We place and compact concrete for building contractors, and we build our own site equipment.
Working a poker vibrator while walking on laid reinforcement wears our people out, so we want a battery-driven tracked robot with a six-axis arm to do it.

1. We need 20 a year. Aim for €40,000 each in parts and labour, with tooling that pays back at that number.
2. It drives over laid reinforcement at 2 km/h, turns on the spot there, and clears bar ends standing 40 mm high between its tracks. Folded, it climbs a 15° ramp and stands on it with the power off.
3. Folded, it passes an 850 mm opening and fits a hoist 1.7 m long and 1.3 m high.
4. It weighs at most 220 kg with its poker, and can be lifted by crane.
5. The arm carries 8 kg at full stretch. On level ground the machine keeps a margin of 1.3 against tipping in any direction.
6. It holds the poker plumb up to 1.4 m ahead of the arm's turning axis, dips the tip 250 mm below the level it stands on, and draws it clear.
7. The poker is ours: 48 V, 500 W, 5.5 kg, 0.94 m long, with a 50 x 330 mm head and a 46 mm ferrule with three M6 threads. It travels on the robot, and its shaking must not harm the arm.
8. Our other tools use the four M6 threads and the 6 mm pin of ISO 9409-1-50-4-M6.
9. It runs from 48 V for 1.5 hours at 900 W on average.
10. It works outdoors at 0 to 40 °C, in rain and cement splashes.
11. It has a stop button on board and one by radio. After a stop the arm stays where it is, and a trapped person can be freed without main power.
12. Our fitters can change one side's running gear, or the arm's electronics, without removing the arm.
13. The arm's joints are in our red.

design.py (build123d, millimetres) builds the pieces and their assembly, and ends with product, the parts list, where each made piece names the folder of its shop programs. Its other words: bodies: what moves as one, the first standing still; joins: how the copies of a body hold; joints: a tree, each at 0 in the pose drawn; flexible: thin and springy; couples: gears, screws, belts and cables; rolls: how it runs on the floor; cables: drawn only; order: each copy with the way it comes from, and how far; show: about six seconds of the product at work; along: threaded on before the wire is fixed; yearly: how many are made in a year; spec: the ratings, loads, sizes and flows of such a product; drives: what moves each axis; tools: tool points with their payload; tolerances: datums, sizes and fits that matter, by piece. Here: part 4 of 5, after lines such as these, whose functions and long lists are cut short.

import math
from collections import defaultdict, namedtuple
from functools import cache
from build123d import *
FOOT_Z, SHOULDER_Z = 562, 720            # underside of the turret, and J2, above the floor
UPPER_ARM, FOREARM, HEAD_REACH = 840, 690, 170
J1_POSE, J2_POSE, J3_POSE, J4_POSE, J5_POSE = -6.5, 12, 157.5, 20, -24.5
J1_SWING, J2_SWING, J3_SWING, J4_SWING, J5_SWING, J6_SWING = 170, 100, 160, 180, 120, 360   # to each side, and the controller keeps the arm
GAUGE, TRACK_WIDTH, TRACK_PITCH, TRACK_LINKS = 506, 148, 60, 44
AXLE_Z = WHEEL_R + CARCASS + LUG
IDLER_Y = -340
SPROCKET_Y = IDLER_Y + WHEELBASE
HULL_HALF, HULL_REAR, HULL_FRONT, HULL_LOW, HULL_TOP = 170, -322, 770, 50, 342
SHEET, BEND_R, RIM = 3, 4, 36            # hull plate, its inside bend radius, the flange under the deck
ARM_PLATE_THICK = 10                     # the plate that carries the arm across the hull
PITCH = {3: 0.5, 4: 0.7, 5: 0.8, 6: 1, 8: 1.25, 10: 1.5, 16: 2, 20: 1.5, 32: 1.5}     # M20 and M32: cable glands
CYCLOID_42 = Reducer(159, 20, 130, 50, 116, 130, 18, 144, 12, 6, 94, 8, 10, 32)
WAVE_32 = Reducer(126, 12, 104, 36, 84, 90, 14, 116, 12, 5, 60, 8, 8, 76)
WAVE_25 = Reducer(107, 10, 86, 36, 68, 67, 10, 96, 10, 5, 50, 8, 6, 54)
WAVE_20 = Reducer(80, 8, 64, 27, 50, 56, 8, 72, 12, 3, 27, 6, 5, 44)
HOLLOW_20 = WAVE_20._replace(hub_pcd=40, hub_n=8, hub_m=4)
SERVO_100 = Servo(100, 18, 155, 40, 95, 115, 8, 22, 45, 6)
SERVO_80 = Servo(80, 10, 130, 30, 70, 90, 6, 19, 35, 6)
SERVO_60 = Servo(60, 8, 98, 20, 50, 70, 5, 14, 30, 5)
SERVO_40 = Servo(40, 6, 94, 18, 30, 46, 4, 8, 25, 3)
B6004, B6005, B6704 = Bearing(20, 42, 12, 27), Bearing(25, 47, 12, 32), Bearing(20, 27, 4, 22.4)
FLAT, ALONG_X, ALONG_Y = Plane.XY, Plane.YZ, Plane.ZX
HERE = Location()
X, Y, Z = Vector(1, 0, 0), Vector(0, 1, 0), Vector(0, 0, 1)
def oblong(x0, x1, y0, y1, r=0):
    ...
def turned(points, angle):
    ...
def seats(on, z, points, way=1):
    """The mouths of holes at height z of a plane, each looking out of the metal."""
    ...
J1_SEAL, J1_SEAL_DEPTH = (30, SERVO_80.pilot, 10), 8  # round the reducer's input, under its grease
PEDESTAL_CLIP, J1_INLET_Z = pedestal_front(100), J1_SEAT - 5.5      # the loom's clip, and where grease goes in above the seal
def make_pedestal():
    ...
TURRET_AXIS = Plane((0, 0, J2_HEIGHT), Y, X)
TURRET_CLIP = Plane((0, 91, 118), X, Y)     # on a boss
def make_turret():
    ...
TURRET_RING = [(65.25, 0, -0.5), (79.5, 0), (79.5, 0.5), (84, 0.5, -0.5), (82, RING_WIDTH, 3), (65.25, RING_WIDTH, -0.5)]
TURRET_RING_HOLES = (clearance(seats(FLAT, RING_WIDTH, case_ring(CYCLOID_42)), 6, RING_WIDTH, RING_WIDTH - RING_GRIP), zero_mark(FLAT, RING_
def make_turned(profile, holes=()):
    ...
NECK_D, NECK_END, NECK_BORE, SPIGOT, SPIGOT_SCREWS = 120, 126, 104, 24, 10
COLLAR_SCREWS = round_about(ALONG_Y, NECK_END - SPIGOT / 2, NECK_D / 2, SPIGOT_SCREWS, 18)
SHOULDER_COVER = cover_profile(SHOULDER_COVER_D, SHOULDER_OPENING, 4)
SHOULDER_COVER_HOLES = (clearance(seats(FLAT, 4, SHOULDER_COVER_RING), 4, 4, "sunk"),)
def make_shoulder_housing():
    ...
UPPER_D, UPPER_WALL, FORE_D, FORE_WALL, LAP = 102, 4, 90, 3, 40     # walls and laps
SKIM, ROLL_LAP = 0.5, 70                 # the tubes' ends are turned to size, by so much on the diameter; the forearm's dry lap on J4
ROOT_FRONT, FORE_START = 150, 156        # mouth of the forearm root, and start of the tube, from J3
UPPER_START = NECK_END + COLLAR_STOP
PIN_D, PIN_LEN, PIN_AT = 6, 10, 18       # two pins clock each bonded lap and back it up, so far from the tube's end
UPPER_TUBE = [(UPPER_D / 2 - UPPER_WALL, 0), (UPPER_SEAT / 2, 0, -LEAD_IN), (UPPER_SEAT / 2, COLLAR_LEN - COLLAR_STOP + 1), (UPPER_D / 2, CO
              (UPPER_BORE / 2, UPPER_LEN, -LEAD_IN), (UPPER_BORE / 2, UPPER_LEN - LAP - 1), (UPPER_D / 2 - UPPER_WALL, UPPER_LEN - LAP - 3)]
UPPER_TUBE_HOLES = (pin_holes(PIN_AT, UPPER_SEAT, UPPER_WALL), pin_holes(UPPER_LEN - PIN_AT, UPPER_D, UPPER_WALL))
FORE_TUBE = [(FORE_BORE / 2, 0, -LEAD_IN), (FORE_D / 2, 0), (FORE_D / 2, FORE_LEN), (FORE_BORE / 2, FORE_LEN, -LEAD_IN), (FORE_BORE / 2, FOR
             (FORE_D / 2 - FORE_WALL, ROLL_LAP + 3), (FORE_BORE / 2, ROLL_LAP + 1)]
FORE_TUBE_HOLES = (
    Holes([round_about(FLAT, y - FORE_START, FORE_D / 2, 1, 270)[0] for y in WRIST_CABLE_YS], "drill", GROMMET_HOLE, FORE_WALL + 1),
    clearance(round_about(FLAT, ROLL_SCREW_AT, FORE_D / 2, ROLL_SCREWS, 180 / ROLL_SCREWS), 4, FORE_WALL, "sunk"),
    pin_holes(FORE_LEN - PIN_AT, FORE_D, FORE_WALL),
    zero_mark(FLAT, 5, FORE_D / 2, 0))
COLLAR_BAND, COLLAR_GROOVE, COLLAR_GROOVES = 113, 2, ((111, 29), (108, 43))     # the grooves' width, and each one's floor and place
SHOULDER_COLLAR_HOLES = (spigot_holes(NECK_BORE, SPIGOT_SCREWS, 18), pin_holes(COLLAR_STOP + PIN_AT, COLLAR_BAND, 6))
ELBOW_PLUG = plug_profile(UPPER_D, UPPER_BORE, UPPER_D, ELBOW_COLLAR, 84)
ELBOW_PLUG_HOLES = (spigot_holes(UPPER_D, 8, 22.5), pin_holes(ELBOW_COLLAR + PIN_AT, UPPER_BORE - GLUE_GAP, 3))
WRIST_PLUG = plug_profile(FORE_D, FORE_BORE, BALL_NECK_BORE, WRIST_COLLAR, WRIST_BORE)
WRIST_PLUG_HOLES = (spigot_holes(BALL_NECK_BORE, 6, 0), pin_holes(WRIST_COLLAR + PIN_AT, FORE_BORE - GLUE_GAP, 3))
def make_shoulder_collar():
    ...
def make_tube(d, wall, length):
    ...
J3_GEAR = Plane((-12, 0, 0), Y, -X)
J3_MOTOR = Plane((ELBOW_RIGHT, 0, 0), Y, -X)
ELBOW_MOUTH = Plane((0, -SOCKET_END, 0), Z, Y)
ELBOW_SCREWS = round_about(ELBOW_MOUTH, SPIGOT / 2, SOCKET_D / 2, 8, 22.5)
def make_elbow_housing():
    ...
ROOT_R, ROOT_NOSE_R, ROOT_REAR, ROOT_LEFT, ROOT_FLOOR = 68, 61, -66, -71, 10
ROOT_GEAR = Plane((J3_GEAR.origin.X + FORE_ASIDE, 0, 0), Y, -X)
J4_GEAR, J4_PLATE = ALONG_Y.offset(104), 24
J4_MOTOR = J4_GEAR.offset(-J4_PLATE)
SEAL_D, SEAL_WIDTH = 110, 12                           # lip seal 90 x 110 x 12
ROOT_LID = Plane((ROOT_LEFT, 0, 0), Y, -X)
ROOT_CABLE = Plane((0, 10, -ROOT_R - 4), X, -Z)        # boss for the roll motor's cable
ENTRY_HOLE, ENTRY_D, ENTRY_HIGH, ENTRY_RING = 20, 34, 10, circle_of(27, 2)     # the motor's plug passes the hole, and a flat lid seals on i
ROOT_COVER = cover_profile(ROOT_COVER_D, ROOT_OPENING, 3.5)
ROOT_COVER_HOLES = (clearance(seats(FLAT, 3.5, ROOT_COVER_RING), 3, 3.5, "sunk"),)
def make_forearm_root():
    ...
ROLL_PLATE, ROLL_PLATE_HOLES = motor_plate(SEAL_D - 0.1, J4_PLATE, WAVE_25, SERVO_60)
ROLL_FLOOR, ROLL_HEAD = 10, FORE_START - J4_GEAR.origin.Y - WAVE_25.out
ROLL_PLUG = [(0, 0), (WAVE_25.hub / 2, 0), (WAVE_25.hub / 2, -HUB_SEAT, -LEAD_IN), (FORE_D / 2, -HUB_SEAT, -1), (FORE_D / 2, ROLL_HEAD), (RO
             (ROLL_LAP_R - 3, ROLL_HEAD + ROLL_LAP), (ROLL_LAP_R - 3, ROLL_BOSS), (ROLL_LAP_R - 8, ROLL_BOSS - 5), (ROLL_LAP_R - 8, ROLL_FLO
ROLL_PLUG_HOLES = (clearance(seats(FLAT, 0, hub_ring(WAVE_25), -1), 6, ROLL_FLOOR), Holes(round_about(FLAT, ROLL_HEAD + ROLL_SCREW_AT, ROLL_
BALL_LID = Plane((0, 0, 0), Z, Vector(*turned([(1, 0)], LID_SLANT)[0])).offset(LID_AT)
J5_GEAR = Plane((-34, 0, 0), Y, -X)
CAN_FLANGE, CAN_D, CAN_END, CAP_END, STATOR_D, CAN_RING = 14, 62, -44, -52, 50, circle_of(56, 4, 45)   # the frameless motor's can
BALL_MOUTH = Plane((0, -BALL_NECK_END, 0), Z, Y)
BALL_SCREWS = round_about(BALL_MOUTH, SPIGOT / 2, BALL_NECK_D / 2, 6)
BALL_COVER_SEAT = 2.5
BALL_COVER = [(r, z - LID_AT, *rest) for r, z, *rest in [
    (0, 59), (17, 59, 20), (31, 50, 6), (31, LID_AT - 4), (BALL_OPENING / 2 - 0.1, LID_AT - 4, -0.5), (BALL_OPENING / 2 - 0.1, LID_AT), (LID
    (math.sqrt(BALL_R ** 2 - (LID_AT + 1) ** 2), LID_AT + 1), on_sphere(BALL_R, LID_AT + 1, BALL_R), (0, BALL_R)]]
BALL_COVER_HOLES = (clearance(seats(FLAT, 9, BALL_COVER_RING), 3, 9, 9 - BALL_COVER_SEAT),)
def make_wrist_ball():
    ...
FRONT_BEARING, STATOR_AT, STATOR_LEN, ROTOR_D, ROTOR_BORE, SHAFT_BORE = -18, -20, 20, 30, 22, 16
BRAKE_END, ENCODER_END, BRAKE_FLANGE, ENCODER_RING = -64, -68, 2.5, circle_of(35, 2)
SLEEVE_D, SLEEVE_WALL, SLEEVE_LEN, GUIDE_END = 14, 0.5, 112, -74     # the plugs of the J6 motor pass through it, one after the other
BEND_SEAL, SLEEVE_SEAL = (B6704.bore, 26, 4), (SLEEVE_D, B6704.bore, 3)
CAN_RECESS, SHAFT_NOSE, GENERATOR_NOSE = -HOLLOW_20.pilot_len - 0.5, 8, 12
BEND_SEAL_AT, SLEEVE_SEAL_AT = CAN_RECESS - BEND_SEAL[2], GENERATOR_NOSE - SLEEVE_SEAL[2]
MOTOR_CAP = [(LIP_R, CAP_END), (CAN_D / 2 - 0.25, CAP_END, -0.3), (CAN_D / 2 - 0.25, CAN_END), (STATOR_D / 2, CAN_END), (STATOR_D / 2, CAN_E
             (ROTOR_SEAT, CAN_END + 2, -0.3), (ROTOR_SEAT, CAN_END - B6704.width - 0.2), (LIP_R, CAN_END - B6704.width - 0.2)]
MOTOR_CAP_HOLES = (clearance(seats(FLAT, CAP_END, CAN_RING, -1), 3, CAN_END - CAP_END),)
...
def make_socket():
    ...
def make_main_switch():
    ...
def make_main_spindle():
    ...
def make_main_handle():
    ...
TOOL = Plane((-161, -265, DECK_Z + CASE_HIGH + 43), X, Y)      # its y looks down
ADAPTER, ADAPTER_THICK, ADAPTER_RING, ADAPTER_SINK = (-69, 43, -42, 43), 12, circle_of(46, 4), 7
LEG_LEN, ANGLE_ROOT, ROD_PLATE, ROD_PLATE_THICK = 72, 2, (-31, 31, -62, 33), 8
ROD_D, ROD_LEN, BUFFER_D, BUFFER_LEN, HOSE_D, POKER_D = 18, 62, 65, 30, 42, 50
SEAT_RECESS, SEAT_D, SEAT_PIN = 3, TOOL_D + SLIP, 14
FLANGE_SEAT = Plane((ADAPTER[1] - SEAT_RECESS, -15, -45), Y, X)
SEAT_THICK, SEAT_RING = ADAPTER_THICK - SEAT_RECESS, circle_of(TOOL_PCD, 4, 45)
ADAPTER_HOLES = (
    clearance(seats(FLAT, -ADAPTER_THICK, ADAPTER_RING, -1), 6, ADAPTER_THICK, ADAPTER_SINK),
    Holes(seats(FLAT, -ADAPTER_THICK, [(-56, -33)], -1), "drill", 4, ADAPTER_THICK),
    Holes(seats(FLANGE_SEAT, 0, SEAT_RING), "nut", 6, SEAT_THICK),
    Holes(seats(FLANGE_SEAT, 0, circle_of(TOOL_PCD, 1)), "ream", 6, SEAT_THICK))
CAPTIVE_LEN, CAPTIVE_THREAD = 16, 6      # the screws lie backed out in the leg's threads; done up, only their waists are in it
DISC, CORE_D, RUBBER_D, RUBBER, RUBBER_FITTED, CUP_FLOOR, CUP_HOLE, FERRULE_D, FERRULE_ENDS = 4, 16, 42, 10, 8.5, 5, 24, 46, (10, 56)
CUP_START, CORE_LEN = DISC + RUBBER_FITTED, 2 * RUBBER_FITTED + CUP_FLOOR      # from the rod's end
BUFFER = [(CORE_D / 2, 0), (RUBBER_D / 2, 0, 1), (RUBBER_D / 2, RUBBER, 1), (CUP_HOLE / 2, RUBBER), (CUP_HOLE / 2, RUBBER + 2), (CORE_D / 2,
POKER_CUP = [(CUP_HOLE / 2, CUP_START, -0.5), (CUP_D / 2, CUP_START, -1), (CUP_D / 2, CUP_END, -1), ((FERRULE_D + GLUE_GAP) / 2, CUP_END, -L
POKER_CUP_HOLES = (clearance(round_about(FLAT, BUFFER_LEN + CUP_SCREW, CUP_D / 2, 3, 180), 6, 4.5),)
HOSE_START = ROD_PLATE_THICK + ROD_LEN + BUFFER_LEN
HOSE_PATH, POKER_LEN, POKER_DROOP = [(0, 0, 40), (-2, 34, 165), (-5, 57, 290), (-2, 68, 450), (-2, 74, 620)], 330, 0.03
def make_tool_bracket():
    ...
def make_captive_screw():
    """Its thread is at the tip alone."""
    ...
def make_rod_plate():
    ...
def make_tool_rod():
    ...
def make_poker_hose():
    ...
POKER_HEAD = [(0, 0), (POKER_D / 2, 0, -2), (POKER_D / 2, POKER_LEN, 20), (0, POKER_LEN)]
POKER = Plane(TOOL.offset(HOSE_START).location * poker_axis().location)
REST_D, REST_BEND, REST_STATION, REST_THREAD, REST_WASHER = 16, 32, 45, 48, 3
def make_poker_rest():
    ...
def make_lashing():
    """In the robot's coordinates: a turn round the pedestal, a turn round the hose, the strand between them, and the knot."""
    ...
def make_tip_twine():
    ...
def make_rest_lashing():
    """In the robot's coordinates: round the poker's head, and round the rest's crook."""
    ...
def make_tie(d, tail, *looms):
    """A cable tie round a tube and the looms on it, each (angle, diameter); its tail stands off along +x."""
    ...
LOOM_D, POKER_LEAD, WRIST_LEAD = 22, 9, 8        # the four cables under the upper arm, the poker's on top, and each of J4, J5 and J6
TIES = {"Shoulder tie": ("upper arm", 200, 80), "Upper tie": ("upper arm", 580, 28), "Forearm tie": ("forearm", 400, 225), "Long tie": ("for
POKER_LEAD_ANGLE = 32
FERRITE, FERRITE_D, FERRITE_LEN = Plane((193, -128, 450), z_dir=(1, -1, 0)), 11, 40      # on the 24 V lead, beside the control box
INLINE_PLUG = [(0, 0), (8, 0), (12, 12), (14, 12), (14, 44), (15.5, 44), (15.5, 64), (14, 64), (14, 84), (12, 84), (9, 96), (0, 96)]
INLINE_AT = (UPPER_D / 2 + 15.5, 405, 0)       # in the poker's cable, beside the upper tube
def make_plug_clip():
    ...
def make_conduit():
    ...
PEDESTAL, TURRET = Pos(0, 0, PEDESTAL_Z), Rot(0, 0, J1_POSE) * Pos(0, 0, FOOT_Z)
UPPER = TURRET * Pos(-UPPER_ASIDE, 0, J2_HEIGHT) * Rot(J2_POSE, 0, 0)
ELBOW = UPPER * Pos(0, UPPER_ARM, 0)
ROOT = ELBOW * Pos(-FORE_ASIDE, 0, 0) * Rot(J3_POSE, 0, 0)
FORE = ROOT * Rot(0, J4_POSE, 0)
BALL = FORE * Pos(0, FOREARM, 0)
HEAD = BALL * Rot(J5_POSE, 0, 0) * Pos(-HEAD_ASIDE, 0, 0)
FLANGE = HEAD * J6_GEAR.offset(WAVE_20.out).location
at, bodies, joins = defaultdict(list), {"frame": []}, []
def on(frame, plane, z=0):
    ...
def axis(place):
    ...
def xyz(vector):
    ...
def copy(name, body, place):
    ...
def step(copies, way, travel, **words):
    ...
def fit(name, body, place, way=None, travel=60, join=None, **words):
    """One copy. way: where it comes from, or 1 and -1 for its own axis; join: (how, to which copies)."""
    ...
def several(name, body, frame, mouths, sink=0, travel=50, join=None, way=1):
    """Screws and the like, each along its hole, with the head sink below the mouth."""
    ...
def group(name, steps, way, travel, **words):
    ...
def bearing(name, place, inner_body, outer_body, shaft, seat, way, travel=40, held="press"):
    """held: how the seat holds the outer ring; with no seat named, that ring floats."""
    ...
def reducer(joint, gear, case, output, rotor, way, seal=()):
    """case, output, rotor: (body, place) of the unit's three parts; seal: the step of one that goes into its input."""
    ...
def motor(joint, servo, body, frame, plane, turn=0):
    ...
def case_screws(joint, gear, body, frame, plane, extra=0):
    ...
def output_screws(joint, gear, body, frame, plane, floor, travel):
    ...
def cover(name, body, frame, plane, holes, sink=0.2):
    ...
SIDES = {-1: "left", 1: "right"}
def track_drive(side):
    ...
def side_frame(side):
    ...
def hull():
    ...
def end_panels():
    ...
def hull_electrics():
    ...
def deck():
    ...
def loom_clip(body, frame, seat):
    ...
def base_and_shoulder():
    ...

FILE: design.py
def upper_arm_and_elbow():
    way = axis(on(UPPER, ALONG_Y))
    tube = fit("Upper tube", "upper arm", on(UPPER, ALONG_Y, UPPER_START)) + fit("Shoulder collar", "upper arm", on(UPPER, ALONG_Y, NECK_END), -1, 80, join=("glue", "Upper tube-1"))     # epoxy
    tube += fit("Elbow plug", "upper arm", on(ELBOW, Plane(ELBOW_MOUTH.origin, Z, -Y)), -1, join=("glue", "Upper tube-1"))
    for frame, holes, end in ((on(UPPER, ALONG_Y, NECK_END), SHOULDER_COLLAR_HOLES[1], "Shoulder collar-1"), (on(UPPER, ALONG_Y, UPPER_START), UPPER_TUBE_HOLES[1], "Elbow plug-1")):
        tube += several("Tube pin", "upper arm", frame, holes.seats, PIN_LEN, 25, join=("press", "Upper tube-1", end))
    joins.append(["Shoulder collar-1", "Shoulder housing-1", "glue"])     # retaining compound fills the play of both spigots and carries the bending; the screws back it up
    steps = group("upper tube", tube, way, 50) + several("Tube screw, thread lock", "upper arm", UPPER, COLLAR_SCREWS, 0.2, 25)
    steps += fit("Elbow housing", "upper arm", ELBOW, way, join=("glue", "Elbow plug-1")) + several("Tube screw, thread lock", "upper arm", ELBOW, ELBOW_SCREWS, 0.2, 25)
    gear = on(ELBOW, J3_GEAR)
    steps += reducer("J3", WAVE_32, ("upper arm", gear), ("forearm root", on(ROOT, ROOT_GEAR)), ("J3 rotor", gear), 1) + case_screws("J3", WAVE_32, "upper arm", ELBOW, J3_GEAR) + motor("J3", SERVO_60, "upper arm", ELBOW, J3_MOTOR)
    return steps + fit("Forearm root", "forearm root", ROOT, axis(gear)) + output_screws("J3", WAVE_32, "forearm root", ROOT, ROOT_GEAR, ROOT_FLOOR, 200)


def forearm():
    """The roll motor is plugged in through the root's opening, before the cover shuts it."""
    gear = on(ROOT, J4_GEAR)
    way, turned_gear = axis(gear), on(FORE, J4_GEAR)
    steps = group("roll motor", fit("Roll motor plate", "forearm root", gear) + motor("J4", SERVO_60, "forearm root", ROOT, J4_MOTOR, 180), way, 210)
    steps += reducer("J4", WAVE_25, ("forearm root", gear), ("forearm", turned_gear), ("J4 rotor", gear * Rot(0, 0, 180)), 1) + case_screws("J4", WAVE_25, "forearm root", ROOT, J4_GEAR)
    steps += fit("Roll seal", "forearm root", on(ROOT, ALONG_Y, ROOT_FRONT - SEAL_WIDTH), 1, join=("press", "Forearm root-1"))
    steps += several("Cable entry", "forearm root", ROOT, [ROOT_CABLE]) + several("Entry screw, thread lock", "forearm root", ROOT, seats(ROOT_CABLE, ENTRY_HIGH - 3, ENTRY_RING))
    steps += cover("Root cover", "forearm root", ROOT, ROOT_LID, ROOT_COVER_HOLES)
    steps += fit("Roll plug", "forearm", turned_gear * Pos(0, 0, WAVE_25.out), 1) + output_screws("J4", WAVE_25, "forearm", FORE, J4_GEAR, ROLL_FLOOR, 110)
    place = on(FORE, ALONG_Y, FORE_START)
    tube = fit("Forearm tube", "forearm", place) + fit("Wrist plug", "forearm", on(BALL, Plane(BALL_MOUTH.origin, Z, -Y)), -1, join=("glue", "Forearm tube-1"))
    tube += several("Tube pin", "forearm", place, FORE_TUBE_HOLES[2].seats, PIN_LEN, 25, join=("press", "Forearm tube-1", "Wrist plug-1"))
    tube += several("Wrist grommet", "forearm", place, FORE_TUBE_HOLES[0].seats, join=("press", "Forearm tube-1"))
    tube += fit("Wrist socket", "forearm", on(BALL, BALL_MOUTH, SPIGOT), 1, join=("glue", "Wrist plug-1"))
    return steps + group("forearm tube", tube, way, ROLL_LAP + 20) + several("Roll screw, thread lock", "forearm", place, FORE_TUBE_HOLES[1].seats, 0.2, 25)

def wrist():
    """It is built and wired on the bench. It is plugged in a hand's breadth off the forearm, and its leads are drawn back through the ball's opening as it goes on."""
    gear = on(BALL, J5_GEAR)
    rotor = fit("Bend shaft", "J5 rotor", gear) + fit("J5 magnet ring", "J5 rotor", gear, -1, join=("glue", "Bend shaft-1"))
    rotor += bearing("Rotor bearing", gear * Pos(0, 0, FRONT_BEARING), "J5 rotor", "forearm", "Bend shaft-1", "Motor can-1", 1, held="glue")     # retaining compound
    rotor += bearing("Rotor bearing", gear * Pos(0, 0, CAN_END - B6704.width), "J5 rotor", "forearm", "Bend shaft-1", None, -1)
    unit = fit("Motor can", "forearm", gear) + fit("J5 stator", "forearm", gear, -1, join=("glue", "Motor can-1"))
    unit += group("bend rotor", rotor, -axis(gear), 70) + fit("Motor cap", "forearm", gear, -1)
    unit += step([copy("J5 brake", "forearm", gear), copy("J5 brake hub", "J5 rotor", gear)], -axis(gear), 30) + several("Brake screw, thread lock", "forearm", gear, seats(FLAT, CAP_END - BRAKE_FLANGE, CAN_RING, -1))
    unit += step([copy("J5 encoder", "forearm", gear), copy("J5 encoder ring", "J5 rotor", gear)], -axis(gear), 30)
    unit += fit("Sleeve guide", "forearm", gear, -1, 30) + several("Encoder screw, thread lock", "forearm", gear, SLEEVE_GUIDE_HOLES[0].seats)
    unit += fit("J5 shaft seal", "forearm", gear * Pos(0, 0, BEND_SEAL_AT), 1, 30, join=("press", "Motor can-1"))
    steps = fit("Wrist ball", "forearm", BALL) + group("bend motor", unit, axis(gear), 110)
    lip = fit("J5 sleeve seal", "J5 rotor", gear * Pos(0, 0, SLEEVE_SEAL_AT), -1, 30, join=("press", "J5 reducer input-1"))
    steps += reducer("J5", HOLLOW_20, ("forearm", gear), ("end housing", on(HEAD, HEAD_GEAR)), ("J5 rotor", gear), 1, lip) + case_screws("J5", HOLLOW_20, "forearm", BALL, J5_GEAR)
    joins.extend([f"{name}-1", "Bend shaft-1", "glue"] for name in ("J5 brake hub", "J5 encoder ring", "J5 reducer input"))
    steps += fit("End housing", "end housing", HEAD, axis(gear)) + output_screws("J5", HOLLOW_20, "end housing", HEAD, HEAD_GEAR, HEAD_FLOOR, 120)
    steps += fit("Cable sleeve", "end housing", on(HEAD, HEAD_GEAR, HOLLOW_20.out + HEAD_FLOOR + 1 - SLEEVE_LEN), 1, 210, join=("glue", "End housing-1"))
    gear = on(HEAD, J6_GEAR)
    steps += group("flange motor", fit("Flange motor plate", "end housing", gear) + motor("J6", SERVO_40, "end housing", HEAD, J6_MOTOR), axis(gear), 150)
    steps += reducer("J6", WAVE_20, ("end housing", gear), ("flange", gear), ("J6 rotor", gear), 1)
    steps += fit("Nose", "end housing", on(HEAD, ALONG_Y, HEAD_FRONT), 1) + case_screws("J6", WAVE_20, "end housing", HEAD, J6_GEAR, NOSE_SPIGOT + NOSE_RING)
    steps += fit("Tool flange", "flange", FLANGE, 1) + output_screws("J6", WAVE_20, "flange", HEAD, J6_GEAR, TOOL_GRIP, 60)
    steps += cover("Head cover", "end housing", HEAD, HEAD_LID, HEAD_COVER_HOLES)
    steps = group("wrist", steps, axis(on(BALL, ALONG_Y)), 100) + several("Tube screw, thread lock", "forearm", BALL, BALL_SCREWS, 0.2, 25)
    return steps + cover("Ball cover", "forearm", BALL, BALL_LID, BALL_COVER_HOLES, 9 - BALL_COVER_SEAT)


def arm_loom():
    return loom_clip("turret", TURRET, TURRET_CLIP) + loom_clip("frame", PEDESTAL, PEDESTAL_CLIP) + fit("Base plug", "frame", CONNECTOR.location, 1, 30)


def tool_and_ties():
    tool = TOOL.location
    bracket = fit("Tool bracket", "frame", tool) + several("Flange pin", "frame", tool, ADAPTER_HOLES[3].seats, SEAT_THICK, join=("press", "Tool bracket-1"))
    steps = fit("Tool rod", "frame", tool * Pos(0, 0, ROD_PLATE_THICK)) + fit("Rod plate", "frame", tool, -1) + group("tool bracket", bracket, -Y, 40)
    steps += several("Adapter screw, thread lock", "frame", tool, ADAPTER_HOLES[0].seats, ADAPTER_SINK) + several("Captive screw", "frame", tool, seats(FLANGE_SEAT, -CAPTIVE_LEN, SEAT_RING, -1), travel=30)
    end = tool * Pos(0, 0, ROD_PLATE_THICK + ROD_LEN)
    steps += fit("Tool isolator", "frame", end * Pos(0, 0, CUP_START - RUBBER), 1)
    steps += fit("Poker cup", "frame", end, 1) + fit("Tool isolator", "frame", end * Pos(0, 0, CUP_START + CUP_FLOOR + RUBBER) * Rot(180, 0, 0), -1)
    steps += fit("Isolator washer", "frame", end * Pos(0, 0, DISC + CORE_LEN), 1) + fit("Isolator screw, thread lock", "frame", end * Pos(0, 0, DISC + CORE_LEN + 3), 1, 90)
    steps += step([copy("Poker hose", "frame", tool * Pos(0, 0, HOSE_START)), copy("Poker head", "frame", POKER.location)], Y, 60) + several("Cup screw, thread lock", "frame", end, POKER_CUP_HOLES[0].seats)
    # the bracket lies on the control box and the head in the rest
    steps = group("poker", steps, None, 0, path=[[0, 0, 62], [-300, 0, 0]]) + fit("Lashing", "frame", HERE, join=("tie", "Pedestal-1", "Poker hose-1"), in_place="tied")
    steps += fit("Rest lashing", "frame", HERE, join=("tie", "Poker head-1", "Poker rest-1"), in_place="tied")
    steps += fit("Tip twine", "frame", on(HERE, POKER, POKER_LEN - 40), join=("tie", "Poker head-1"), in_place="tied")
    steps += fit("Elbow conduit", "upper arm", ELBOW, axis(on(ELBOW, ALONG_Y)), 40, join=("press", "J3 motor-1"))
    inline = on(UPPER, Plane(INLINE_AT, X, Y))
    plug = fit("Inline plug", "upper arm", inline) + fit("Plug clip", "upper arm", inline * Pos(0, 0, 28), -1, join=("clamp", "Inline plug-1"))
    joins.append(["Plug clip-1", "Upper tube-1", "glue"])
    steps += group("inline plug", plug, axis(on(UPPER, ALONG_X)), 60)
    steps += fit("Collar tie", "upper arm", on(UPPER, ALONG_Y, NECK_END + 18) * Rot(0, 0, 26), join=("tie", "Shoulder collar-1"), in_place="tied")
    for name, (link, y, turn) in TIES.items():
        frame, tube = (UPPER, "Upper tube-1") if link == "upper arm" else (FORE, "Forearm tube-1")
        steps += fit(name, link, on(frame, ALONG_Y, y) * Rot(0, 0, turn), join=("tie", tube), in_place="tied")
    return steps + fit("Ferrite sleeve", "frame", FERRITE.location, 1)


order = hull() + track_drive(-1) + track_drive(1) + side_frame(-1) + side_frame(1) + hull_electrics() + deck() + base_and_shoulder() + upper_arm_and_elbow() + forearm() + wrist() + arm_loom() + end_panels() + tool_and_ties()


def copies(name, piece):
    return [place * piece for place in at[name]]


if __name__ == "__main__":
    assembly = Compound(children=[
        *copies("Belly", make_belly()),  # Belly
        *copies("Hull rib", make_hull_rib()),  # Hull rib
        *copies("Left hull side", make_hull_side(-1)),  # Left hull side
        *copies("Right hull side", make_hull_side(1)),  # Right hull side
        *copies("Drive doubler", make_drive_doubler()),  # Drive doubler
        *copies("Rear panel", make_rear_panel()),  # Rear panel
        *copies("Front panel", make_front_panel()),  # Front panel
        *copies("Deck", make_deck()),  # Deck
        *copies("Arm plate", make_arm_plate()),  # Arm plate
        *copies("Hatch", make_hatch()),  # Hatch
        *copies("Frame plate", make_frame_plate()),  # Frame plate
        *copies("Frame pad", make_frame_pad()),  # Frame pad
        *copies("Frame stay", make_turned(STAY)),  # Frame stay
        *copies("Tension bar", make_tension_bar()),  # Tension bar
        *copies("Idler", make_turned(IDLER, IDLER_HOLES)),  # Idler
        *copies("Idler axle", make_turned(IDLER_AXLE, AXLE_HOLES)),  # Idler axle
        *copies("Idler spacer", make_turned(IDLER_SPACER)),  # Idler spacer
        *copies("Road wheel", make_turned(ROAD_WHEEL)),  # Road wheel
        *copies("Road wheel axle", make_turned(ROAD_AXLE, AXLE_HOLES)),  # Road wheel axle
        *copies("Road wheel spacer", make_turned(ROAD_SPACER)),  # Road wheel spacer
        *copies("Bearing housing", make_turned(BEARING_HOUSING, BEARING_HOUSING_HOLES)),  # Bearing housing
        *copies("Drive shaft", make_drive_shaft()),  # Drive shaft
        *copies("Sprocket hub", make_sprocket_hub()),  # Sprocket hub
        *copies("Sprocket", make_sprocket()),  # Sprocket
        *copies("Electrics tray", make_electrics_tray()),  # Electrics tray
        *copies("Battery clamp", make_battery_clamp()),  # Battery clamp
        *copies("Rail", make_profile(2 * FRAME_HALF, True)),  # Rail
        *copies("Post", make_profile(POST_LEN)),  # Post
        *copies("Control box", make_control_box()),  # Control box
        *copies("Control box lid", make_control_box_lid()),  # Control box lid
        *copies("Box side", make_box_side()),  # Box side
        *copies("Safety board", make_safety_board()),  # Safety board
        *copies("Drive rack", make_drive_rack()),  # Drive rack
        *copies("Drive hood", make_drive_hood()),  # Drive hood
        *copies("Side cover", make_side_cover()),  # Side cover
        *copies("Heat sink", make_heat_sink()),  # Heat sink
        *copies("Computer sink", make_computer_sink()),  # Computer sink
        *copies("Sensor mount", make_sensor_mount()),  # Sensor mount
        *copies("Pedestal", make_pedestal()),  # Pedestal
        *copies("Turret", make_turret()),  # Turret
        *copies("Turret ring", make_turned(TURRET_RING, TURRET_RING_HOLES)),  # Turret ring
        *copies("Shoulder housing", make_shoulder_housing()),  # Shoulder housing
        *copies("Shoulder cover", make_turned(SHOULDER_COVER, SHOULDER_COVER_HOLES)),  # Shoulder cover
        *copies("Shoulder collar", make_shoulder_collar()),  # Shoulder collar
        *copies("Upper tube", make_turned(UPPER_TUBE, UPPER_TUBE_HOLES)),  # Upper tube
        *copies("Elbow plug", make_turned(ELBOW_PLUG, ELBOW_PLUG_HOLES)),  # Elbow plug
        *copies("Elbow housing", make_elbow_housing()),  # Elbow housing
        *copies("Forearm root", make_forearm_root()),  # Forearm root
        *copies("Root cover", make_turned(ROOT_COVER, ROOT_COVER_HOLES)),  # Root cover
        *copies("Roll motor plate", make_turned(ROLL_PLATE, ROLL_PLATE_HOLES)),  # Roll motor plate
        *copies("Roll plug", make_turned(ROLL_PLUG, ROLL_PLUG_HOLES)),  # Roll plug
        *copies("Forearm tube", make_turned(FORE_TUBE, FORE_TUBE_HOLES)),  # Forearm tube
        *copies("Wrist plug", make_turned(WRIST_PLUG, WRIST_PLUG_HOLES)),  # Wrist plug
        *copies("Wrist ball", make_wrist_ball()),  # Wrist ball
        *copies("Ball cover", make_turned(BALL_COVER, BALL_COVER_HOLES)),  # Ball cover
        *copies("Motor can", make_motor_can()),  # Motor can
        *copies("Motor cap", make_turned(MOTOR_CAP, MOTOR_CAP_HOLES)),  # Motor cap
        *copies("Bend shaft", make_turned(BEND_SHAFT)),  # Bend shaft
        *copies("Cable sleeve", make_tube(SLEEVE_D, SLEEVE_WALL, SLEEVE_LEN)),  # Cable sleeve
        *copies("Sleeve guide", make_turned(SLEEVE_GUIDE, SLEEVE_GUIDE_HOLES)),  # Sleeve guide
        *copies("End housing", make_end_housing()),  # End housing
        *copies("Head cover", make_turned(HEAD_COVER, HEAD_COVER_HOLES)),  # Head cover
        *copies("Flange motor plate", make_turned(FLANGE_PLATE, FLANGE_PLATE_HOLES)),  # Flange motor plate
        *copies("Nose", make_turned(NOSE, NOSE_HOLES)),  # Nose
        *copies("Tool flange", make_tool_flange()),  # Tool flange
        *copies("Tool bracket", make_tool_bracket()),  # Tool bracket
        *copies("Rod plate", make_rod_plate()),  # Rod plate
        *copies("Tool rod", make_tool_rod()),  # Tool rod
        *copies("Poker cup", make_turned(POKER_CUP, POKER_CUP_HOLES)),  # Poker cup
        *copies("Poker rest", make_poker_rest()),  # Poker rest
        *copies("Left track", make_track(-1)),  # Left track
        *copies("Right track", make_track(1)),  # Right track
        *copies("Gearmotor", make_gearmotor()),  # Gearmotor
        *copies("Gearmotor output", make_gearmotor_output()),  # Gearmotor output
        *copies("Wheel bearing inner ring", make_inner_ring(B6004)),  # Wheel bearing inner ring
        *copies("Wheel bearing outer ring", make_outer_ring(B6004)),  # Wheel bearing outer ring
        *copies("Shaft bearing inner ring", make_inner_ring(B6005)),  # Shaft bearing inner ring
        *copies("Shaft bearing outer ring", make_outer_ring(B6005)),  # Shaft bearing outer ring
        *copies("Rotor bearing inner ring", make_inner_ring(B6704)),  # Rotor bearing inner ring
        *copies("Rotor bearing outer ring", make_outer_ring(B6704)),  # Rotor bearing outer ring
        *copies("Key", make_key(GEARBOX_KEY)),  # Key
        *copies("Hub key", make_key(HUB_KEY)),  # Hub key
        *copies("Circlip", make_circlip()),  # Circlip
        *copies("End washer", make_ring(8.4, 32, 0, 3)),  # End washer
        *copies("Idler washer", make_ring(10.5, 20, 0, 2)),  # Idler washer
        *copies("Lock nut", make_hex(16, 8.4, 10)),  # Lock nut
        *copies("Weld nut", make_hex(17, WELD_NUT, 10)),  # Weld nut
        *copies("Lifting eye, thread lock", make_lifting_eye()),  # Lifting eye, thread lock
        *copies("Clinch nut", make_clinch_nut(CLINCH_6)),  # Clinch nut
        *copies("Panel nut", make_clinch_nut(CLINCH_4)),  # Panel nut
        *copies("Pedestal washer", make_ring(10.5, 20, 0, 2)),  # Pedestal washer
        *copies("Hatch gasket", make_gasket(HATCH_OPENING)),  # Hatch gasket
        *copies("Panel gasket", make_gasket(END_OPENING)),  # Panel gasket
        *copies("Sink gasket", make_gasket(SINK_OPENING)),  # Sink gasket
        *copies("Side gasket", make_gasket(SIDE_OPENING)),  # Side gasket
        *copies("Box seal", make_box_seal()),  # Box seal
        *copies("Hatch spacer", make_ring(4.3, 8, 0, HATCH_GAP)),  # Hatch spacer
        *copies("Stop switch", make_stop_switch()),  # Stop switch
        *copies("Stop plunger", make_turned(STOP_PLUNGER)),  # Stop plunger
        *copies("Stop button", make_turned(STOP_KNOB)),  # Stop button
        *copies("Main switch", make_main_switch()),  # Main switch
        *copies("Main switch spindle", make_main_spindle()),  # Main switch spindle
        *copies("Main switch handle", make_main_handle()),  # Main switch handle
        *copies("Crank plug", make_turned(grommet_profile(CRANK_HOLE, SHEET, 0))),  # Crank plug
        *copies("Charging socket", make_socket()),  # Charging socket
        *copies("Rubber mount", make_ring(5, 20, 0, MOUNT_HIGH)),  # Rubber mount
        *copies("Track driver", make_unit(*TRAY_UNITS["Track driver"][1])),  # Track driver
        *copies("Contactor", make_unit(*TRAY_UNITS["Contactor"][1])),  # Contactor
        *copies("Main fuse", make_unit(*TRAY_UNITS["Main fuse"][1])),  # Main fuse
        *copies("Branch fuses", make_unit(*TRAY_UNITS["Branch fuses"][1])),  # Branch fuses
        *copies("Converter 24 V", make_unit(*TRAY_UNITS["Converter 24 V"][1])),  # Converter 24 V
        *copies("Converter 12 V", make_unit(*TRAY_UNITS["Converter 12 V"][1])),  # Converter 12 V
        *copies("Battery", make_battery()),  # Battery
        *copies("Battery mat", make_block(*BATTERY_SIZE[:2], BATTERY_MAT, 8)),  # Battery mat
        *copies("Battery rod", make_turned(oblong(0, 3, -BATTERY_ROD, 0))),  # Battery rod
        *copies("Rest nut, thread lock", make_hex(24, 14.8, REST_D)),  # Rest nut, thread lock
        *copies("Rest washer", make_ring(17, 50, 0, REST_WASHER)),  # Rest washer
        *copies("Battery nut", make_lock_nut(10, 5.2, 7, 6)),  # Battery nut
        *copies("Dowel", make_dowel(8, 2 * ARM_PLATE_THICK)),  # Dowel
        *copies("Tube pin", make_dowel(PIN_D, PIN_LEN)),  # Tube pin
        *copies("Flange pin", make_dowel(6, SEAT_PIN)),  # Flange pin
        *copies("Slot nut", make_slot_nut()),  # Slot nut
        *copies("Corner bracket", make_bracket()),  # Corner bracket
        *copies("Stud", make_turned([(0, 0), (2, 0), (2, 10, -0.5), (0, 10)])),  # Stud
        *copies("Box spacer", make_hex(7, CASE_DEEP - 2 * CASE_SHEET, 4)),  # Box spacer
        *copies("Standoff", make_ring(3, 4.2, 0, STANDOFF)),  # Standoff
        *copies("Computer", make_unit(*CASE_UNITS["Computer"][1], 3)),  # Computer
        *copies("Radio receiver", make_unit(*CASE_UNITS["Radio receiver"][1], 3)),  # Radio receiver
        *copies("Safety relay", make_unit(*CASE_UNITS["Safety relay"][1], 3)),  # Safety relay
        *copies("Antenna", make_block(30, 22, 9, 4)),  # Antenna
        *copies("Lead clip", make_block(44, 14, 1, 1)),  # Lead clip
        *copies("Box grommet", make_turned(grommet_profile(20, BOX_SHEET, BOX_LEADS["camera"][0]))),  # Box grommet
        *copies("Rack grommet", make_turned(grommet_profile(40, SHEET + BOX_SHEET, 34))),  # Rack grommet
        *copies("Deck gland", make_gland(GLAND_20, (POKER_LEAD, (0, 0)))),  # Deck gland
        *copies("Deck gland nut", make_hex(26, GLAND_NUT, 20)),  # Deck gland nut
        *copies("Box gland", make_gland(GLAND_32, *BOX_LEADS.values())),  # Box gland
        *copies("Loom gland", make_gland(GLAND_32, *[(d, (u, -v)) for name, (d, (u, v)) in BOX_LEADS.items() if name != "antenna"])),  # Loom gland
        *copies("Box gland nut", make_hex(41, GLAND_NUT, 32)),  # Box gland nut
        *copies("Base socket", make_base_socket()),  # Base socket
        *copies("Base plug", make_base_plug()),  # Base plug
        *copies("Loom clip", make_loom_clip()),  # Loom clip
        *copies("Cable entry", make_cable_entry()),  # Cable entry
        *copies("Wrist grommet", make_wrist_grommet()),  # Wrist grommet
        *copies("Wrist socket", make_wrist_socket()),  # Wrist socket
        *copies("Servo drive", make_unit(*DRIVE_SIZE)),  # Servo drive
        *copies("Brake release", make_brake_release()),  # Brake release
        *copies("Crank clamp", make_crank_clamp()),  # Crank clamp
        *copies("Hand crank", make_hand_crank()),  # Hand crank
        *copies("Insert", make_ring(4, 5, -INSERT_LEN, 0)),  # Insert
        *copies("Scanner", make_turned(SCANNER, (SCANNER_THREADS,))),  # Scanner
        *copies("Dome window", make_turned(DOME)),  # Dome window
        *copies("J1 reducer case", make_reducer_case(CYCLOID_42)),  # J1 reducer case
        *copies("J1 reducer output", make_reducer_output(CYCLOID_42, 33)),  # J1 reducer output
        *copies("J1 reducer input", make_reducer_input(CYCLOID_42, SERVO_80.shaft, SERVO_80.key, -16, 68, 35)),  # J1 reducer input
        *copies("J2 reducer case", make_reducer_case(CYCLOID_42)),  # J2 reducer case
        *copies("J2 reducer output", make_reducer_output(CYCLOID_42, 33)),  # J2 reducer output
        *copies("J2 reducer input", make_reducer_input(CYCLOID_42, SERVO_100.shaft, SERVO_100.key, -46, 40)),  # J2 reducer input
        *copies("J3 reducer case", make_reducer_case(WAVE_32)),  # J3 reducer case
        *copies("J3 reducer output", make_reducer_output(WAVE_32, 0)),  # J3 reducer output
        *copies("J3 reducer input", make_reducer_input(WAVE_32, SERVO_60.shaft, SERVO_60.key, -35, 2)),  # J3 reducer input
        *copies("J4 reducer case", make_reducer_case(WAVE_25)),  # J4 reducer case
        *copies("J4 reducer output", make_reducer_output(WAVE_25, 0)),  # J4 reducer output
        *copies("J4 reducer input", make_reducer_input(WAVE_25, SERVO_60.shaft, SERVO_60.key, -17, 8)),  # J4 reducer input
        *copies("J5 reducer case", make_reducer_case(HOLLOW_20)),  # J5 reducer case
        *copies("J5 reducer output", make_reducer_output(HOLLOW_20, SHAFT_BORE)),  # J5 reducer output
        *copies("J5 reducer input", make_reducer_input(HOLLOW_20, B6704.bore, 0, -6, GENERATOR_NOSE)),  # J5 reducer input
        *copies("J6 reducer case", make_reducer_case(WAVE_20)),  # J6 reducer case
        *copies("J6 reducer output", make_reducer_output(WAVE_20, 0)),  # J6 reducer output
        *copies("J6 reducer input", make_reducer_input(WAVE_20, SERVO_40.shaft, SERVO_40.key, -13, 6)),  # J6 reducer input
        *copies("J1 O-ring", make_o_ring(CYCLOID_42)),  # J1 O-ring
        *copies("J2 O-ring", make_o_ring(CYCLOID_42)),  # J2 O-ring
        *copies("J3 O-ring", make_o_ring(WAVE_32)),  # J3 O-ring
        *copies("J4 O-ring", make_o_ring(WAVE_25)),  # J4 O-ring
        *copies("J5 O-ring", make_o_ring(HOLLOW_20)),  # J5 O-ring
        *copies("J6 O-ring", make_o_ring(WAVE_20)),  # J6 O-ring

        *copies("J1 motor", make_servo(SERVO_80)),  # J1 motor
        *copies("J1 motor shaft", make_servo_shaft(SERVO_80)),  # J1 motor shaft
        *copies("J2 motor", make_servo(SERVO_100)),  # J2 motor
        *copies("J2 motor shaft", make_servo_shaft(SERVO_100)),  # J2 motor shaft
        *copies("J3 motor", make_servo(SERVO_60, box=True)),  # J3 motor
        *copies("J3 motor shaft", make_servo_shaft(SERVO_60)),  # J3 motor shaft
        *copies("J4 motor", make_servo(SERVO_60)),  # J4 motor
        *copies("J4 motor shaft", make_servo_shaft(SERVO_60)),  # J4 motor shaft
        *copies("J6 motor", make_servo(SERVO_40)),  # J6 motor
        *copies("J6 motor shaft", make_servo_shaft(SERVO_40)),  # J6 motor shaft
        *copies("J5 stator", make_turned(STATOR)),  # J5 stator
        *copies("J5 magnet ring", make_ring(ROTOR_BORE, ROTOR_D, STATOR_AT - STATOR_LEN + 1, STATOR_AT - 1)),  # J5 magnet ring
        *copies("J5 brake", make_brake()),  # J5 brake
        *copies("J5 brake hub", make_ring(B6704.bore, 26, BRAKE_END + 2, CAP_END - 1)),  # J5 brake hub
        *copies("J5 encoder", make_encoder()),  # J5 encoder
        *copies("J5 encoder ring", make_ring(B6704.bore, 24, ENCODER_END, BRAKE_END - 0.5)),  # J5 encoder ring
        *copies("Roll seal", make_ring(FORE_D, SEAL_D, 0, SEAL_WIDTH)),  # Roll seal
        *copies("J1 shaft seal", make_ring(*J1_SEAL[:2], 0, J1_SEAL[2])),  # J1 shaft seal
        *copies("J5 shaft seal", make_ring(*BEND_SEAL[:2], 0, BEND_SEAL[2])),  # J5 shaft seal
        *copies("J5 sleeve seal", make_ring(*SLEEVE_SEAL[:2], 0, SLEEVE_SEAL[2])),  # J5 sleeve seal
        *copies("Grease nipple", make_grease_nipple()),  # Grease nipple
        *copies("Grease plug", make_grease_plug()),  # Grease plug
        *copies("Tool isolator", make_turned(BUFFER)),  # Tool isolator
        *copies("Isolator washer", make_ring(8.4, RUBBER_D, 0, 3)),  # Isolator washer
        *copies("Captive screw", make_captive_screw()),  # Captive screw
        *copies("Poker hose", make_poker_hose()),  # Poker hose
        *copies("Poker head", make_turned(POKER_HEAD)),  # Poker head
        *copies("Inline plug", make_turned(INLINE_PLUG)),  # Inline plug
        *copies("Plug clip", make_plug_clip()),  # Plug clip
        *copies("Elbow conduit", make_conduit()),  # Elbow conduit
        *copies("Lashing", make_lashing()),  # Lashing
        *copies("Rest lashing", make_rest_lashing()),  # Rest lashing
        *copies("Tip twine", make_tip_twine()),  # Tip twine
        *copies("Shoulder tie", make_tie(UPPER_D, 10, (180 - TIES["Shoulder tie"][2], LOOM_D), (POKER_LEAD_ANGLE - TIES["Shoulder tie"][2], POKER_LEAD + 1))),  # Shoulder tie
        *copies("Collar tie", make_tie(COLLAR_BAND, 8)),  # Collar tie
        *copies("Upper tie", make_tie(UPPER_D, 10, (180 - TIES["Upper tie"][2], LOOM_D))),  # Upper tie
        *copies("Forearm tie", make_tie(FORE_D, 10, *((angle - TIES["Forearm tie"][2], WRIST_LEAD + 1) for angle in (175, 185)))),  # Forearm tie
        *copies("Long tie", make_tie(FORE_D, 160)),  # Long tie
        *copies("Ferrite sleeve", make_turned([(1.25, 0), (FERRITE_D / 2, 0, 2), (FERRITE_D / 2, FERRITE_LEN, 2), (1.25, FERRITE_LEN)])),  # Ferrite sleeve
        *copies("Bearing housing screw, thread lock", make_screw("ISO4762", 8, 30)),  # Bearing housing screw, thread lock
        *copies("End screw, thread lock", make_screw("ISO4762", 8, 20)),  # End screw, thread lock
        *copies("Sprocket screw, thread lock", make_screw("ISO4762", 8, 25)),  # Sprocket screw, thread lock
        *copies("Tension screw", make_screw("ISO4017", 10, TENSION_SCREW)),  # Tension screw
        *copies("Frame screw, thread lock", make_screw("ISO4762", 10, 20)),  # Frame screw, thread lock
        *copies("Hull bolt, thread lock", make_screw("ISO4762", 10, 160)),  # Hull bolt, thread lock
        *copies("Stop switch screw", make_screw("ISO7380", 5, 12)),  # Stop switch screw
        *copies("Main switch screw", make_screw("ISO7380", 5, 12)),  # Main switch screw
        *copies("Socket screw", make_screw("ISO7380", 3, 8)),  # Socket screw
        *copies("Mount screw, thread lock", make_screw("ISO7380", 5, 10)),  # Mount screw, thread lock
        *copies("Unit screw, thread lock", make_screw("ISO4762", 4, 6)),  # Unit screw, thread lock
        *copies("Bracket screw, thread lock", make_screw("ISO4762", 6, 12)),  # Bracket screw, thread lock
        *copies("Rail screw, thread lock", make_screw("ISO7380", 6, 10)),  # Rail screw, thread lock
        *copies("Box screw, thread lock", make_screw("ISO7380", 6, 8)),  # Box screw, thread lock
        *copies("Board screw", make_screw("ISO4762", 3, 8)),  # Board screw
        *copies("Cooler screw, thread lock", make_screw("ISO4762", 3, 6)),  # Cooler screw, thread lock
        *copies("Lid screw, thread lock", make_screw("ISO7380", 4, 8)),  # Lid screw, thread lock
        *copies("Deck screw, thread lock", make_screw("ISO7380", 6, 12)),  # Deck screw, thread lock
        *copies("Panel screw, thread lock", make_screw("ISO7380", 4, 10)),  # Panel screw, thread lock
        *copies("Release screw, nylon patch", make_screw("ISO7380", 4, 10)),  # Release screw, nylon patch
        *copies("Hatch screw, thread lock", make_screw("ISO7380", 4, 10)),  # Hatch screw, thread lock
        *copies("Scanner screw", make_screw("ISO4762", 3, 10)),  # Scanner screw
        *copies("Sensor screw", make_screw("ISO7380", 4, 8)),  # Sensor screw
        *copies("Pedestal bolt, thread lock", make_screw("ISO4762", 10, 30)),  # Pedestal bolt, thread lock
        *copies("J1 case screw, thread lock", make_screw("ISO4762", 6, 30)),  # J1 case screw, thread lock
        *copies("J1 output screw, thread lock", make_screw("ISO4762", 10, 25)),  # J1 output screw, thread lock
        *copies("J1 motor screw, thread lock", make_screw("ISO4762", 6, 20)),  # J1 motor screw, thread lock
        *copies("J2 case screw, thread lock", make_screw("ISO4762", 6, 40)),  # J2 case screw, thread lock
        *copies("J2 output screw, thread lock", make_screw("ISO4762", 10, 25)),  # J2 output screw, thread lock
        *copies("J2 motor screw, thread lock", make_screw("ISO4762", 8, 30)),  # J2 motor screw, thread lock
        *copies("J3 case screw, thread lock", make_screw("ISO4762", 5, 20)),  # J3 case screw, thread lock
        *copies("J3 output screw, thread lock", make_screw("ISO4762", 8, 20)),  # J3 output screw, thread lock
        *copies("J3 motor screw, thread lock", make_screw("ISO4762", 5, 16)),  # J3 motor screw, thread lock
        *copies("J4 case screw, thread lock", make_screw("ISO4762", 5, 45)),  # J4 case screw, thread lock
        *copies("J4 output screw, thread lock", make_screw("ISO4762", 6, 20)),  # J4 output screw, thread lock
        *copies("J4 motor screw, thread lock", make_screw("ISO4762", 5, 16)),  # J4 motor screw, thread lock
        *copies("J5 case screw, thread lock", make_screw("ISO4762", 3, 30)),  # J5 case screw, thread lock
        *copies("J5 output screw, thread lock", make_screw("ISO4762", 4, 16)),  # J5 output screw, thread lock
        *copies("J6 case screw, thread lock", make_screw("ISO4762", 3, 55)),  # J6 case screw, thread lock
        *copies("J6 output screw, thread lock", make_screw("ISO4762", 5, 25)),  # J6 output screw, thread lock
        *copies("J6 motor screw, thread lock", make_screw("ISO4762", 4, 12)),  # J6 motor screw, thread lock
        *copies("Tube screw, thread lock", make_screw("ISO10642", 5, 16)),  # Tube screw, thread lock
        *copies("Shoulder cover screw, thread lock", make_screw("ISO10642", 4, 12)),  # Shoulder cover screw, thread lock
        *copies("Root cover screw, thread lock", make_screw("ISO10642", 3, 8)),  # Root cover screw, thread lock
        *copies("Head cover screw, thread lock", make_screw("ISO10642", 3, 16)),  # Head cover screw, thread lock
        *copies("Ball cover screw, thread lock", make_screw("ISO4762", 3, 8)),  # Ball cover screw, thread lock
        *copies("Brake screw, thread lock", make_screw("ISO4762", 3, 16)),  # Brake screw, thread lock
        *copies("Encoder screw, thread lock", make_screw("ISO4762", 3, 16)),  # Encoder screw, thread lock
        *copies("Adapter screw, thread lock", make_screw("ISO4762", 6, 20)),  # Adapter screw, thread lock
        *copies("Cup screw, thread lock", make_screw("ISO4762", 6, 12)),  # Cup screw, thread lock
        *copies("Arm plate screw, thread lock", make_screw("ISO4762", 6, 20)),  # Arm plate screw, thread lock
        *copies("Drive screw, thread lock", make_screw("ISO4762", 4, 8)),  # Drive screw, thread lock
        *copies("Sink screw, thread lock", make_screw("ISO4762", 4, 16)),  # Sink screw, thread lock
        *copies("Clip screw, thread lock", make_screw("ISO4762", 6, 12)),  # Clip screw, thread lock
        *copies("Entry screw, thread lock", make_screw("ISO4762", 3, 12)),  # Entry screw, thread lock
        *copies("Roll screw, thread lock", make_screw("ISO10642", 4, 10)),  # Roll screw, thread lock
        *copies("Isolator screw, thread lock", make_screw("ISO4762", 8, 16)),  # Isolator screw, thread lock
    ])

# ---------------------------------------------------------------- the product
S235, C45, WEAR_STEEL, STAINLESS, A356, POM = "mild steel S235", "steel C45", "wear steel 450 HB", "stainless steel 304", "aluminium A356", "acetal (POM)"     # the castings come from the foundry in temper T6
AL6061, AL6063, AL5052 = "aluminium 6061-T6", "aluminium 6063-T6", "aluminium 5052-H32"
RED, BLACK, ZINC, BLACKENED = "#c8231b paint", "#1c1c1e paint", "zinc steel", "blackened steel"
RATIO = {"J1": 105, "J2": 126, "J3": 160, "J4": 100, "J5": 160, "J6": 160}
KEYED = "unit, keyed input on its own bearings,"
J1_REDUCER, J2_REDUCER = (f"cycloidal reducer size 42, {RATIO[j]}:1, 412 N m, with keyed input on its own bearings, angular contact output bearings and lip seal" for j in ("J1", "J2"))
J3_REDUCER, J4_REDUCER, J5_REDUCER, J6_REDUCER = (f"strain wave reducer size {size}, {RATIO[j]}:1, {kind} with crossed roller bearing and lip seal"
                                                  for j, size, kind in (("J3", 32, KEYED), ("J4", 25, KEYED), ("J5", 20, "hollow unit"), ("J6", 20, KEYED)))
J1_SERVO, J2_SERVO, J3_SERVO, J4_SERVO, J6_SERVO = (f"servo motor {side} frame 48 V {watts} W {torque} N m with shaft seal, 24 V brake {brake} N m and multi-turn absolute encoder"
                                                    for side, watts, torque, brake in ((80, 750, 2.4, 3.2), (100, 1000, 4, 5), (60, 400, 1.27, 1.5), (60, 200, 0.64, 1.3), (40, 150, 0.48, 0.48)))
J5_SERVO, J5_BRAKE, J5_ENCODER = "frameless servo motor 50 x 20, 48 V 200 W 0.5 N m", "spring brake 24 V 0.6 N m, hollow", "multi-turn absolute ring encoder 17 bit"
GEARMOTOR = "brushless servo motor 48 V 750 W with worm gearbox size 50, 40:1, 70 N m at the output, with a 12 mm hexagon on the worm's free end, encoder and 24 V brake"
VIBRATOR = "poker vibrator 50 mm with a brushless motor 48 V 500 W in its head, on a stiff hose"
STOP_SWITCH = "emergency stop switch, latching, with two positive-opening contacts 24 V 2 A"
MAIN_SWITCH = "rotary battery switch 60 V 150 A, IP66, with detents and a padlock eye"
BASE_CONNECTOR = "heavy-duty connector size 24B, IP65, modular: 3 poles 70 A, 4 poles 40 A, 12 poles 16 A, 34 poles 10 A, with two locking levers"


def threads(*sets):
    found = [{"male": False, "d": h.d, "pitch": PITCH[h.d], "from": xyz(s.origin), "to": xyz(s.origin - s.z_dir * h.depth)} for h in sets if h.kind in ("tap", "nut") for s in h.seats]
    return {"threads": found} if found else {}


def stud(m, *ends):
    return {"threads": [{"male": True, "d": m, "pitch": PITCH[m], "from": [0, 0, a], "to": [0, 0, b]} for a, b in zip(ends[::2], ends[1::2])]}


def made(folder, material, finish, holes=()):
    return {"folder": folder, "material": material, "finish": finish, **threads(*holes)}


def unit(name, finish, material, grams, *holes):
    return {"bought": name, "finish": finish, "material": material, "grams": grams, **threads(*holes)}


def hinge(name, parent, child, place, span=None):
    return {"name": name, "type": "hinge", "on": parent, "moves": child, "at": xyz(place.position), "axis": xyz(axis(place)), **({"range": span} if span else {})}


def either_side(swing, pose):
    return [-swing - pose, swing - pose]


# The strain wave gears are taken at 70 % efficiency. The level forearm with its payload asks 125 N m of J3. The poker, lifted level from its rest, asks 42 N m of J6,
# whose motor gives 54 and whose brake holds 77; J5's give 56 and 96. The gears of both bear 49 N m, and 92 at the peak
# joint: the link that carries it, the link that it moves, where it lies, its range, and rated torque, peak torque and speed
AXES = {"J1": ("frame", "turret", TURRET * Pos(0, 0, -25), either_side(J1_SWING, J1_POSE), 200, 570, 90),
        "J2": ("turret", "upper arm", on(TURRET, TURRET_AXIS, -45), either_side(J2_SWING, J2_POSE - 90), 400, 1000, 60),
        "J3": ("upper arm", "forearm root", on(ELBOW, ALONG_X, -35), either_side(J3_SWING, J3_POSE), 140, 340, 90),
        "J4": ("forearm root", "forearm", on(ROOT, J4_GEAR, 24), either_side(J4_SWING, J4_POSE), 45, 135, 150),
        "J5": ("forearm", "end housing", on(BALL, ALONG_X, -48), either_side(J5_SWING, J5_POSE), 49, 92, 140),
        "J6": ("end housing", "flange", on(HEAD, J6_GEAR, 15), either_side(J6_SWING, 0), 49, 92, 135)}
joints, couples, drives = [], [], []
for joint, (parent, child, place, span, rated, peak, speed) in AXES.items():
    joints += [hinge(joint, parent, child, place, span), hinge(f"{joint} rotor", parent, f"{joint} rotor", place)]
    couples.append({"follows": f"{joint} rotor", "drive": joint, "ratio": RATIO[joint] * (1 if joint == "J2" else -1), "between": [f"{joint} reducer input-1", f"{joint} reducer {'case' if joint == 'J1' else 'output'}-1"], "unit": True})
    drives.append({"joint": joint, "by": ["J5 stator-1", "J5 magnet ring-1"] if joint == "J5" else [f"{joint} motor-1", f"{joint} motor shaft-1"], "rated": rated, "peak": peak, "speed": speed, "brake": True})
for n, (side, word) in enumerate(SIDES.items(), 1):
    axle = lambda y, z: Plane((side * GAUGE / 2, y, z), Y, -X).location
    joints.append(hinge(f"{word} track", "frame", f"{word} sprocket", axle(SPROCKET_Y, AXLE_Z)))
    drives.append({"joint": f"{word} track", "by": [f"Gearmotor-{n}", f"Gearmotor output-{n}"], "rated": 70, "peak": 140, "speed": 450, "brake": True})
    wheels = [(f"{word} idler", f"Idler-{n}", axle(IDLER_Y, AXLE_Z))] + [(f"{word} road wheel {k}", f"Road wheel-{4 * n - 4 + k}", axle(y, ROAD_Z)) for k, y in enumerate(ROAD_YS, 1)]
    for name, wheel_copy, place in wheels:
        joints.append(hinge(name, "frame", name, place))
        couples.append({"follows": name, "drive": f"{word} track", "between": [wheel_copy, f"Sprocket-{n}"], "belt": f"{word.title()} track-1"})
joints.append({"name": "stop button", "type": "slide", "on": "frame", "moves": "stop button", "at": [STOP_AT[0], REAR_FACE.origin.Y, STOP_AT[1]], "axis": [0, 1, 0], "range": [0, STOP_TRAVEL], "holds_by": ["Stop plunger-1", "Stop switch-1"]})
joints.append(hinge("main switch", "frame", "main switch", at["Main switch"][0], [0, 90]) | {"holds_by": ["Main switch spindle-1", "Main switch-1"]})


def level_flange(out, high):
    """The arm's move that puts the wrist so far out from J1 and so high, with the flange's axis level, so that the poker hangs plumb."""
    span = math.hypot(out, high - SHOULDER_Z)
    shoulder = math.degrees(math.atan2(high - SHOULDER_Z, out) + math.acos((UPPER_ARM ** 2 + span ** 2 - FOREARM ** 2) / (2 * UPPER_ARM * span)))
    elbow = -math.degrees(math.acos((span ** 2 - UPPER_ARM ** 2 - FOREARM ** 2) / (2 * UPPER_ARM * FOREARM)))
    return {"J2": round(shoulder - J2_POSE, 1), "J3": round(elbow - J3_POSE, 1), "J4": -J4_POSE, "J5": round(-shoulder - elbow - J5_POSE, 1)}


DIP_OUT, DIP_TOP, DIP_DEPTH = 1100, 1250, 450


# ---------------------------------------------------------------- wiring
Point = namedtuple("Point", "body at way")
BLACK_LEAD, RED_LEAD, GREY_LEAD = "black rubber", "#b8201a plastic", "grey plastic"
UP, DOWN = (0, 0, 1), (0, 0, -1)


def points_on(body, frame):
    return lambda x, y, z, way=None: Point(body, (frame * Pos(x, y, z)).position, way and Plane(frame).from_local_coords(way) - frame.position)


carrier, turret, upper, elbow = points_on("frame", HERE), points_on("turret", TURRET), points_on("upper arm", UPPER), points_on("upper arm", ELBOW)
root, fore, ball, head = points_on("forearm root", ROOT), points_on("forearm", FORE), points_on("forearm", BALL), points_on("end housing", HEAD)
box_lid, box_gland, loom_gland, connector = (points_on("frame", place) for place in (CASE_FAR.location, at["Box gland"][0], at["Loom gland"][0], CONNECTOR.location))


def terminal(name, along, number=1):
    """A place on a unit's terminal strip; the lead leaves it square."""
    size = DRIVE_SIZE if name == "Servo drive" else {**TRAY_UNITS, **CASE_UNITS}[name][1]
    return [points_on("frame", at[name][number - 1])(along, 0, size[2], UP)]


def plug(name):
    return [points_on("frame", at["Safety board"][0])(*BOARD_PLUGS[name], BOARD_THICK, UP)]


def back(points):
    return [p._replace(way=p.way and -p.way) for p in reversed(points)]


def headed(points):
    """A point that has no direction takes that of the arc through its neighbours."""
    legs = [b.at - a.at for a, b in zip(points, points[1:])]
    return [p._replace(way=(p.way or sum((leg / leg.length ** 2 for leg in legs[max(k - 1, 0):k + 1]), Vector())).normalized()) for k, p in enumerate(points)]


def beside(points, u, v):
    """A strand of a loom, u and v off its middle."""
    side, strand = X, []
    for p in headed(points):
        side = (side - p.way * side.dot(p.way)).normalized()
        strand.append(p._replace(at=p.at + side * u + p.way.cross(side) * v))
    return strand


def cable(d, finish, points):
    return {"d": d, "finish": finish, "through": [[p.body, [round(v, 1) + 0 for v in p.at], [round(v, 3) + 0 for v in p.way]] for p in headed(points)]}


def jumper(d, finish, start, end, rise):
    """An arch from one terminal to another."""
    crown = Point("frame", (start[0].at + end[0].at) / 2 + start[0].way * rise, None)
    return cable(d, finish, start + [crown] + back(end))


def past_rib(z):
    """Well clear of the rear rib's cut edge, on the right."""
    return carrier(118, RIB_YS[0], z, (0, 1, 0))


def past_battery(side, z):
    return [carrier(side * 124, 140, z, (0, 1, 0)), carrier(side * 124, 350, z, (0, 1, 0))]


def into_rack(u, v):
    return [carrier(RACK_HOLE[0] + u, RACK_HOLE[1] + v, HULL_TOP, UP)]


def to_connector(name, drive, along, x, y):
    return cable(ARM_LEADS[name], BLACK_LEAD, terminal("Servo drive", along, drive) + [connector(x, y, CONNECTOR_INSIDE, UP)])


def out_of_box(name, start, height):
    """From a terminal in the control box, so high over the lid, and through its gland."""
    mouths = [box_gland(*BOX_LEADS[name][1], z, UP) for z in (-GLAND_THREAD, GLAND_32.high)]
    first, end = (Vector(*tuple(CASE_FAR.to_local_coords(p.at))[:2], height) for p in (start[0], mouths[0]))
    way = (end - first).normalized()
    return start + [box_lid(*q, tuple(way)) for q in (first + way * 18, end - way * 22)] + mouths


def box_lead(name, finish, start, height, onward, loop=()):
    """From the control box through the deck, into the hull."""
    d, (u, v) = BOX_LEADS[name]
    return cable(d, finish, out_of_box(name, start, height) + list(loop) + [loom_gland(u, -v, GLAND_32.high, DOWN), loom_gland(u, -v, -2 * GLAND_THREAD, DOWN)] + onward)


def through_clip(body, number):
    """Upward through a clip of the loom."""
    return [points_on(body, at["Loom clip"][number - 1])(CLIP_AT[0], y, CLIP_AT[1], (0, -1, 0)) for y in (CLIP_WIDTH / 2, -CLIP_WIDTH / 2)]


def strand_of(loom, bore_d, name, angles):
    """A cable that lies at the rim of a round loom."""
    return beside(loom, *turned([((bore_d - ARM_LEADS[name]) / 2, 0)], angles[name])[0])


def arm_cable(name, onward):
    """From the base plug through both clips, and on under the upper arm if it goes that far."""
    beyond = strand_of(ARM_LOOM, LOOM_D, name, ARM_ANGLES) if name in ARM_ANGLES else []
    return cable(ARM_LEADS[name], BLACK_LEAD, strand_of(BASE_LOOM, CLIP_BORE, name, BASE_ANGLES) + beyond + onward)


def wrist_cable(name, side, bend, grommet_y, inside):
    """One of the pair that goes over the elbow and into the forearm."""
    strand = beside(WRIST_LOOM, *turned([(side * (WRIST_LEAD + 0.4) / 2, 0)], PAIR_ANGLE)[0])
    return arm_cable(name, strand + bend + [*(fore(x - FORE_D / 2, grommet_y, 0, (1, 0, 0)) for x in (-3, FORE_WALL)), inside, ball(WRIST_SOCKET_X, SOCKET_MOUTH - WRIST_SOCKET_LEN, -10 * side, (0, 1, 0))])


def wrist_lead(d, finish, z, bow, end):
    """From the wrist socket, in a bow beside J5's motor."""
    return cable(d, finish, [ball(WRIST_SOCKET_X, SOCKET_MOUTH, z, (0, 1, 0)), *(ball(*q) for q in bow), *end])


def through_sleeve(y, z, onward, station):
    """Through J5 to the J6 motor's socket."""
    place, _, length = servo_sockets(SERVO_40)[0]
    return [ball(J5_GEAR.origin.X - ENCODER_END, y, z, (-1, 0, 0)), head(HEAD_SEAT, y, z, (-1, 0, 0)), *(head(*q) for q in onward), head(0, J6_MOTOR.origin.Y + place + station, SERVO_40.side / 2 + length, DOWN)]
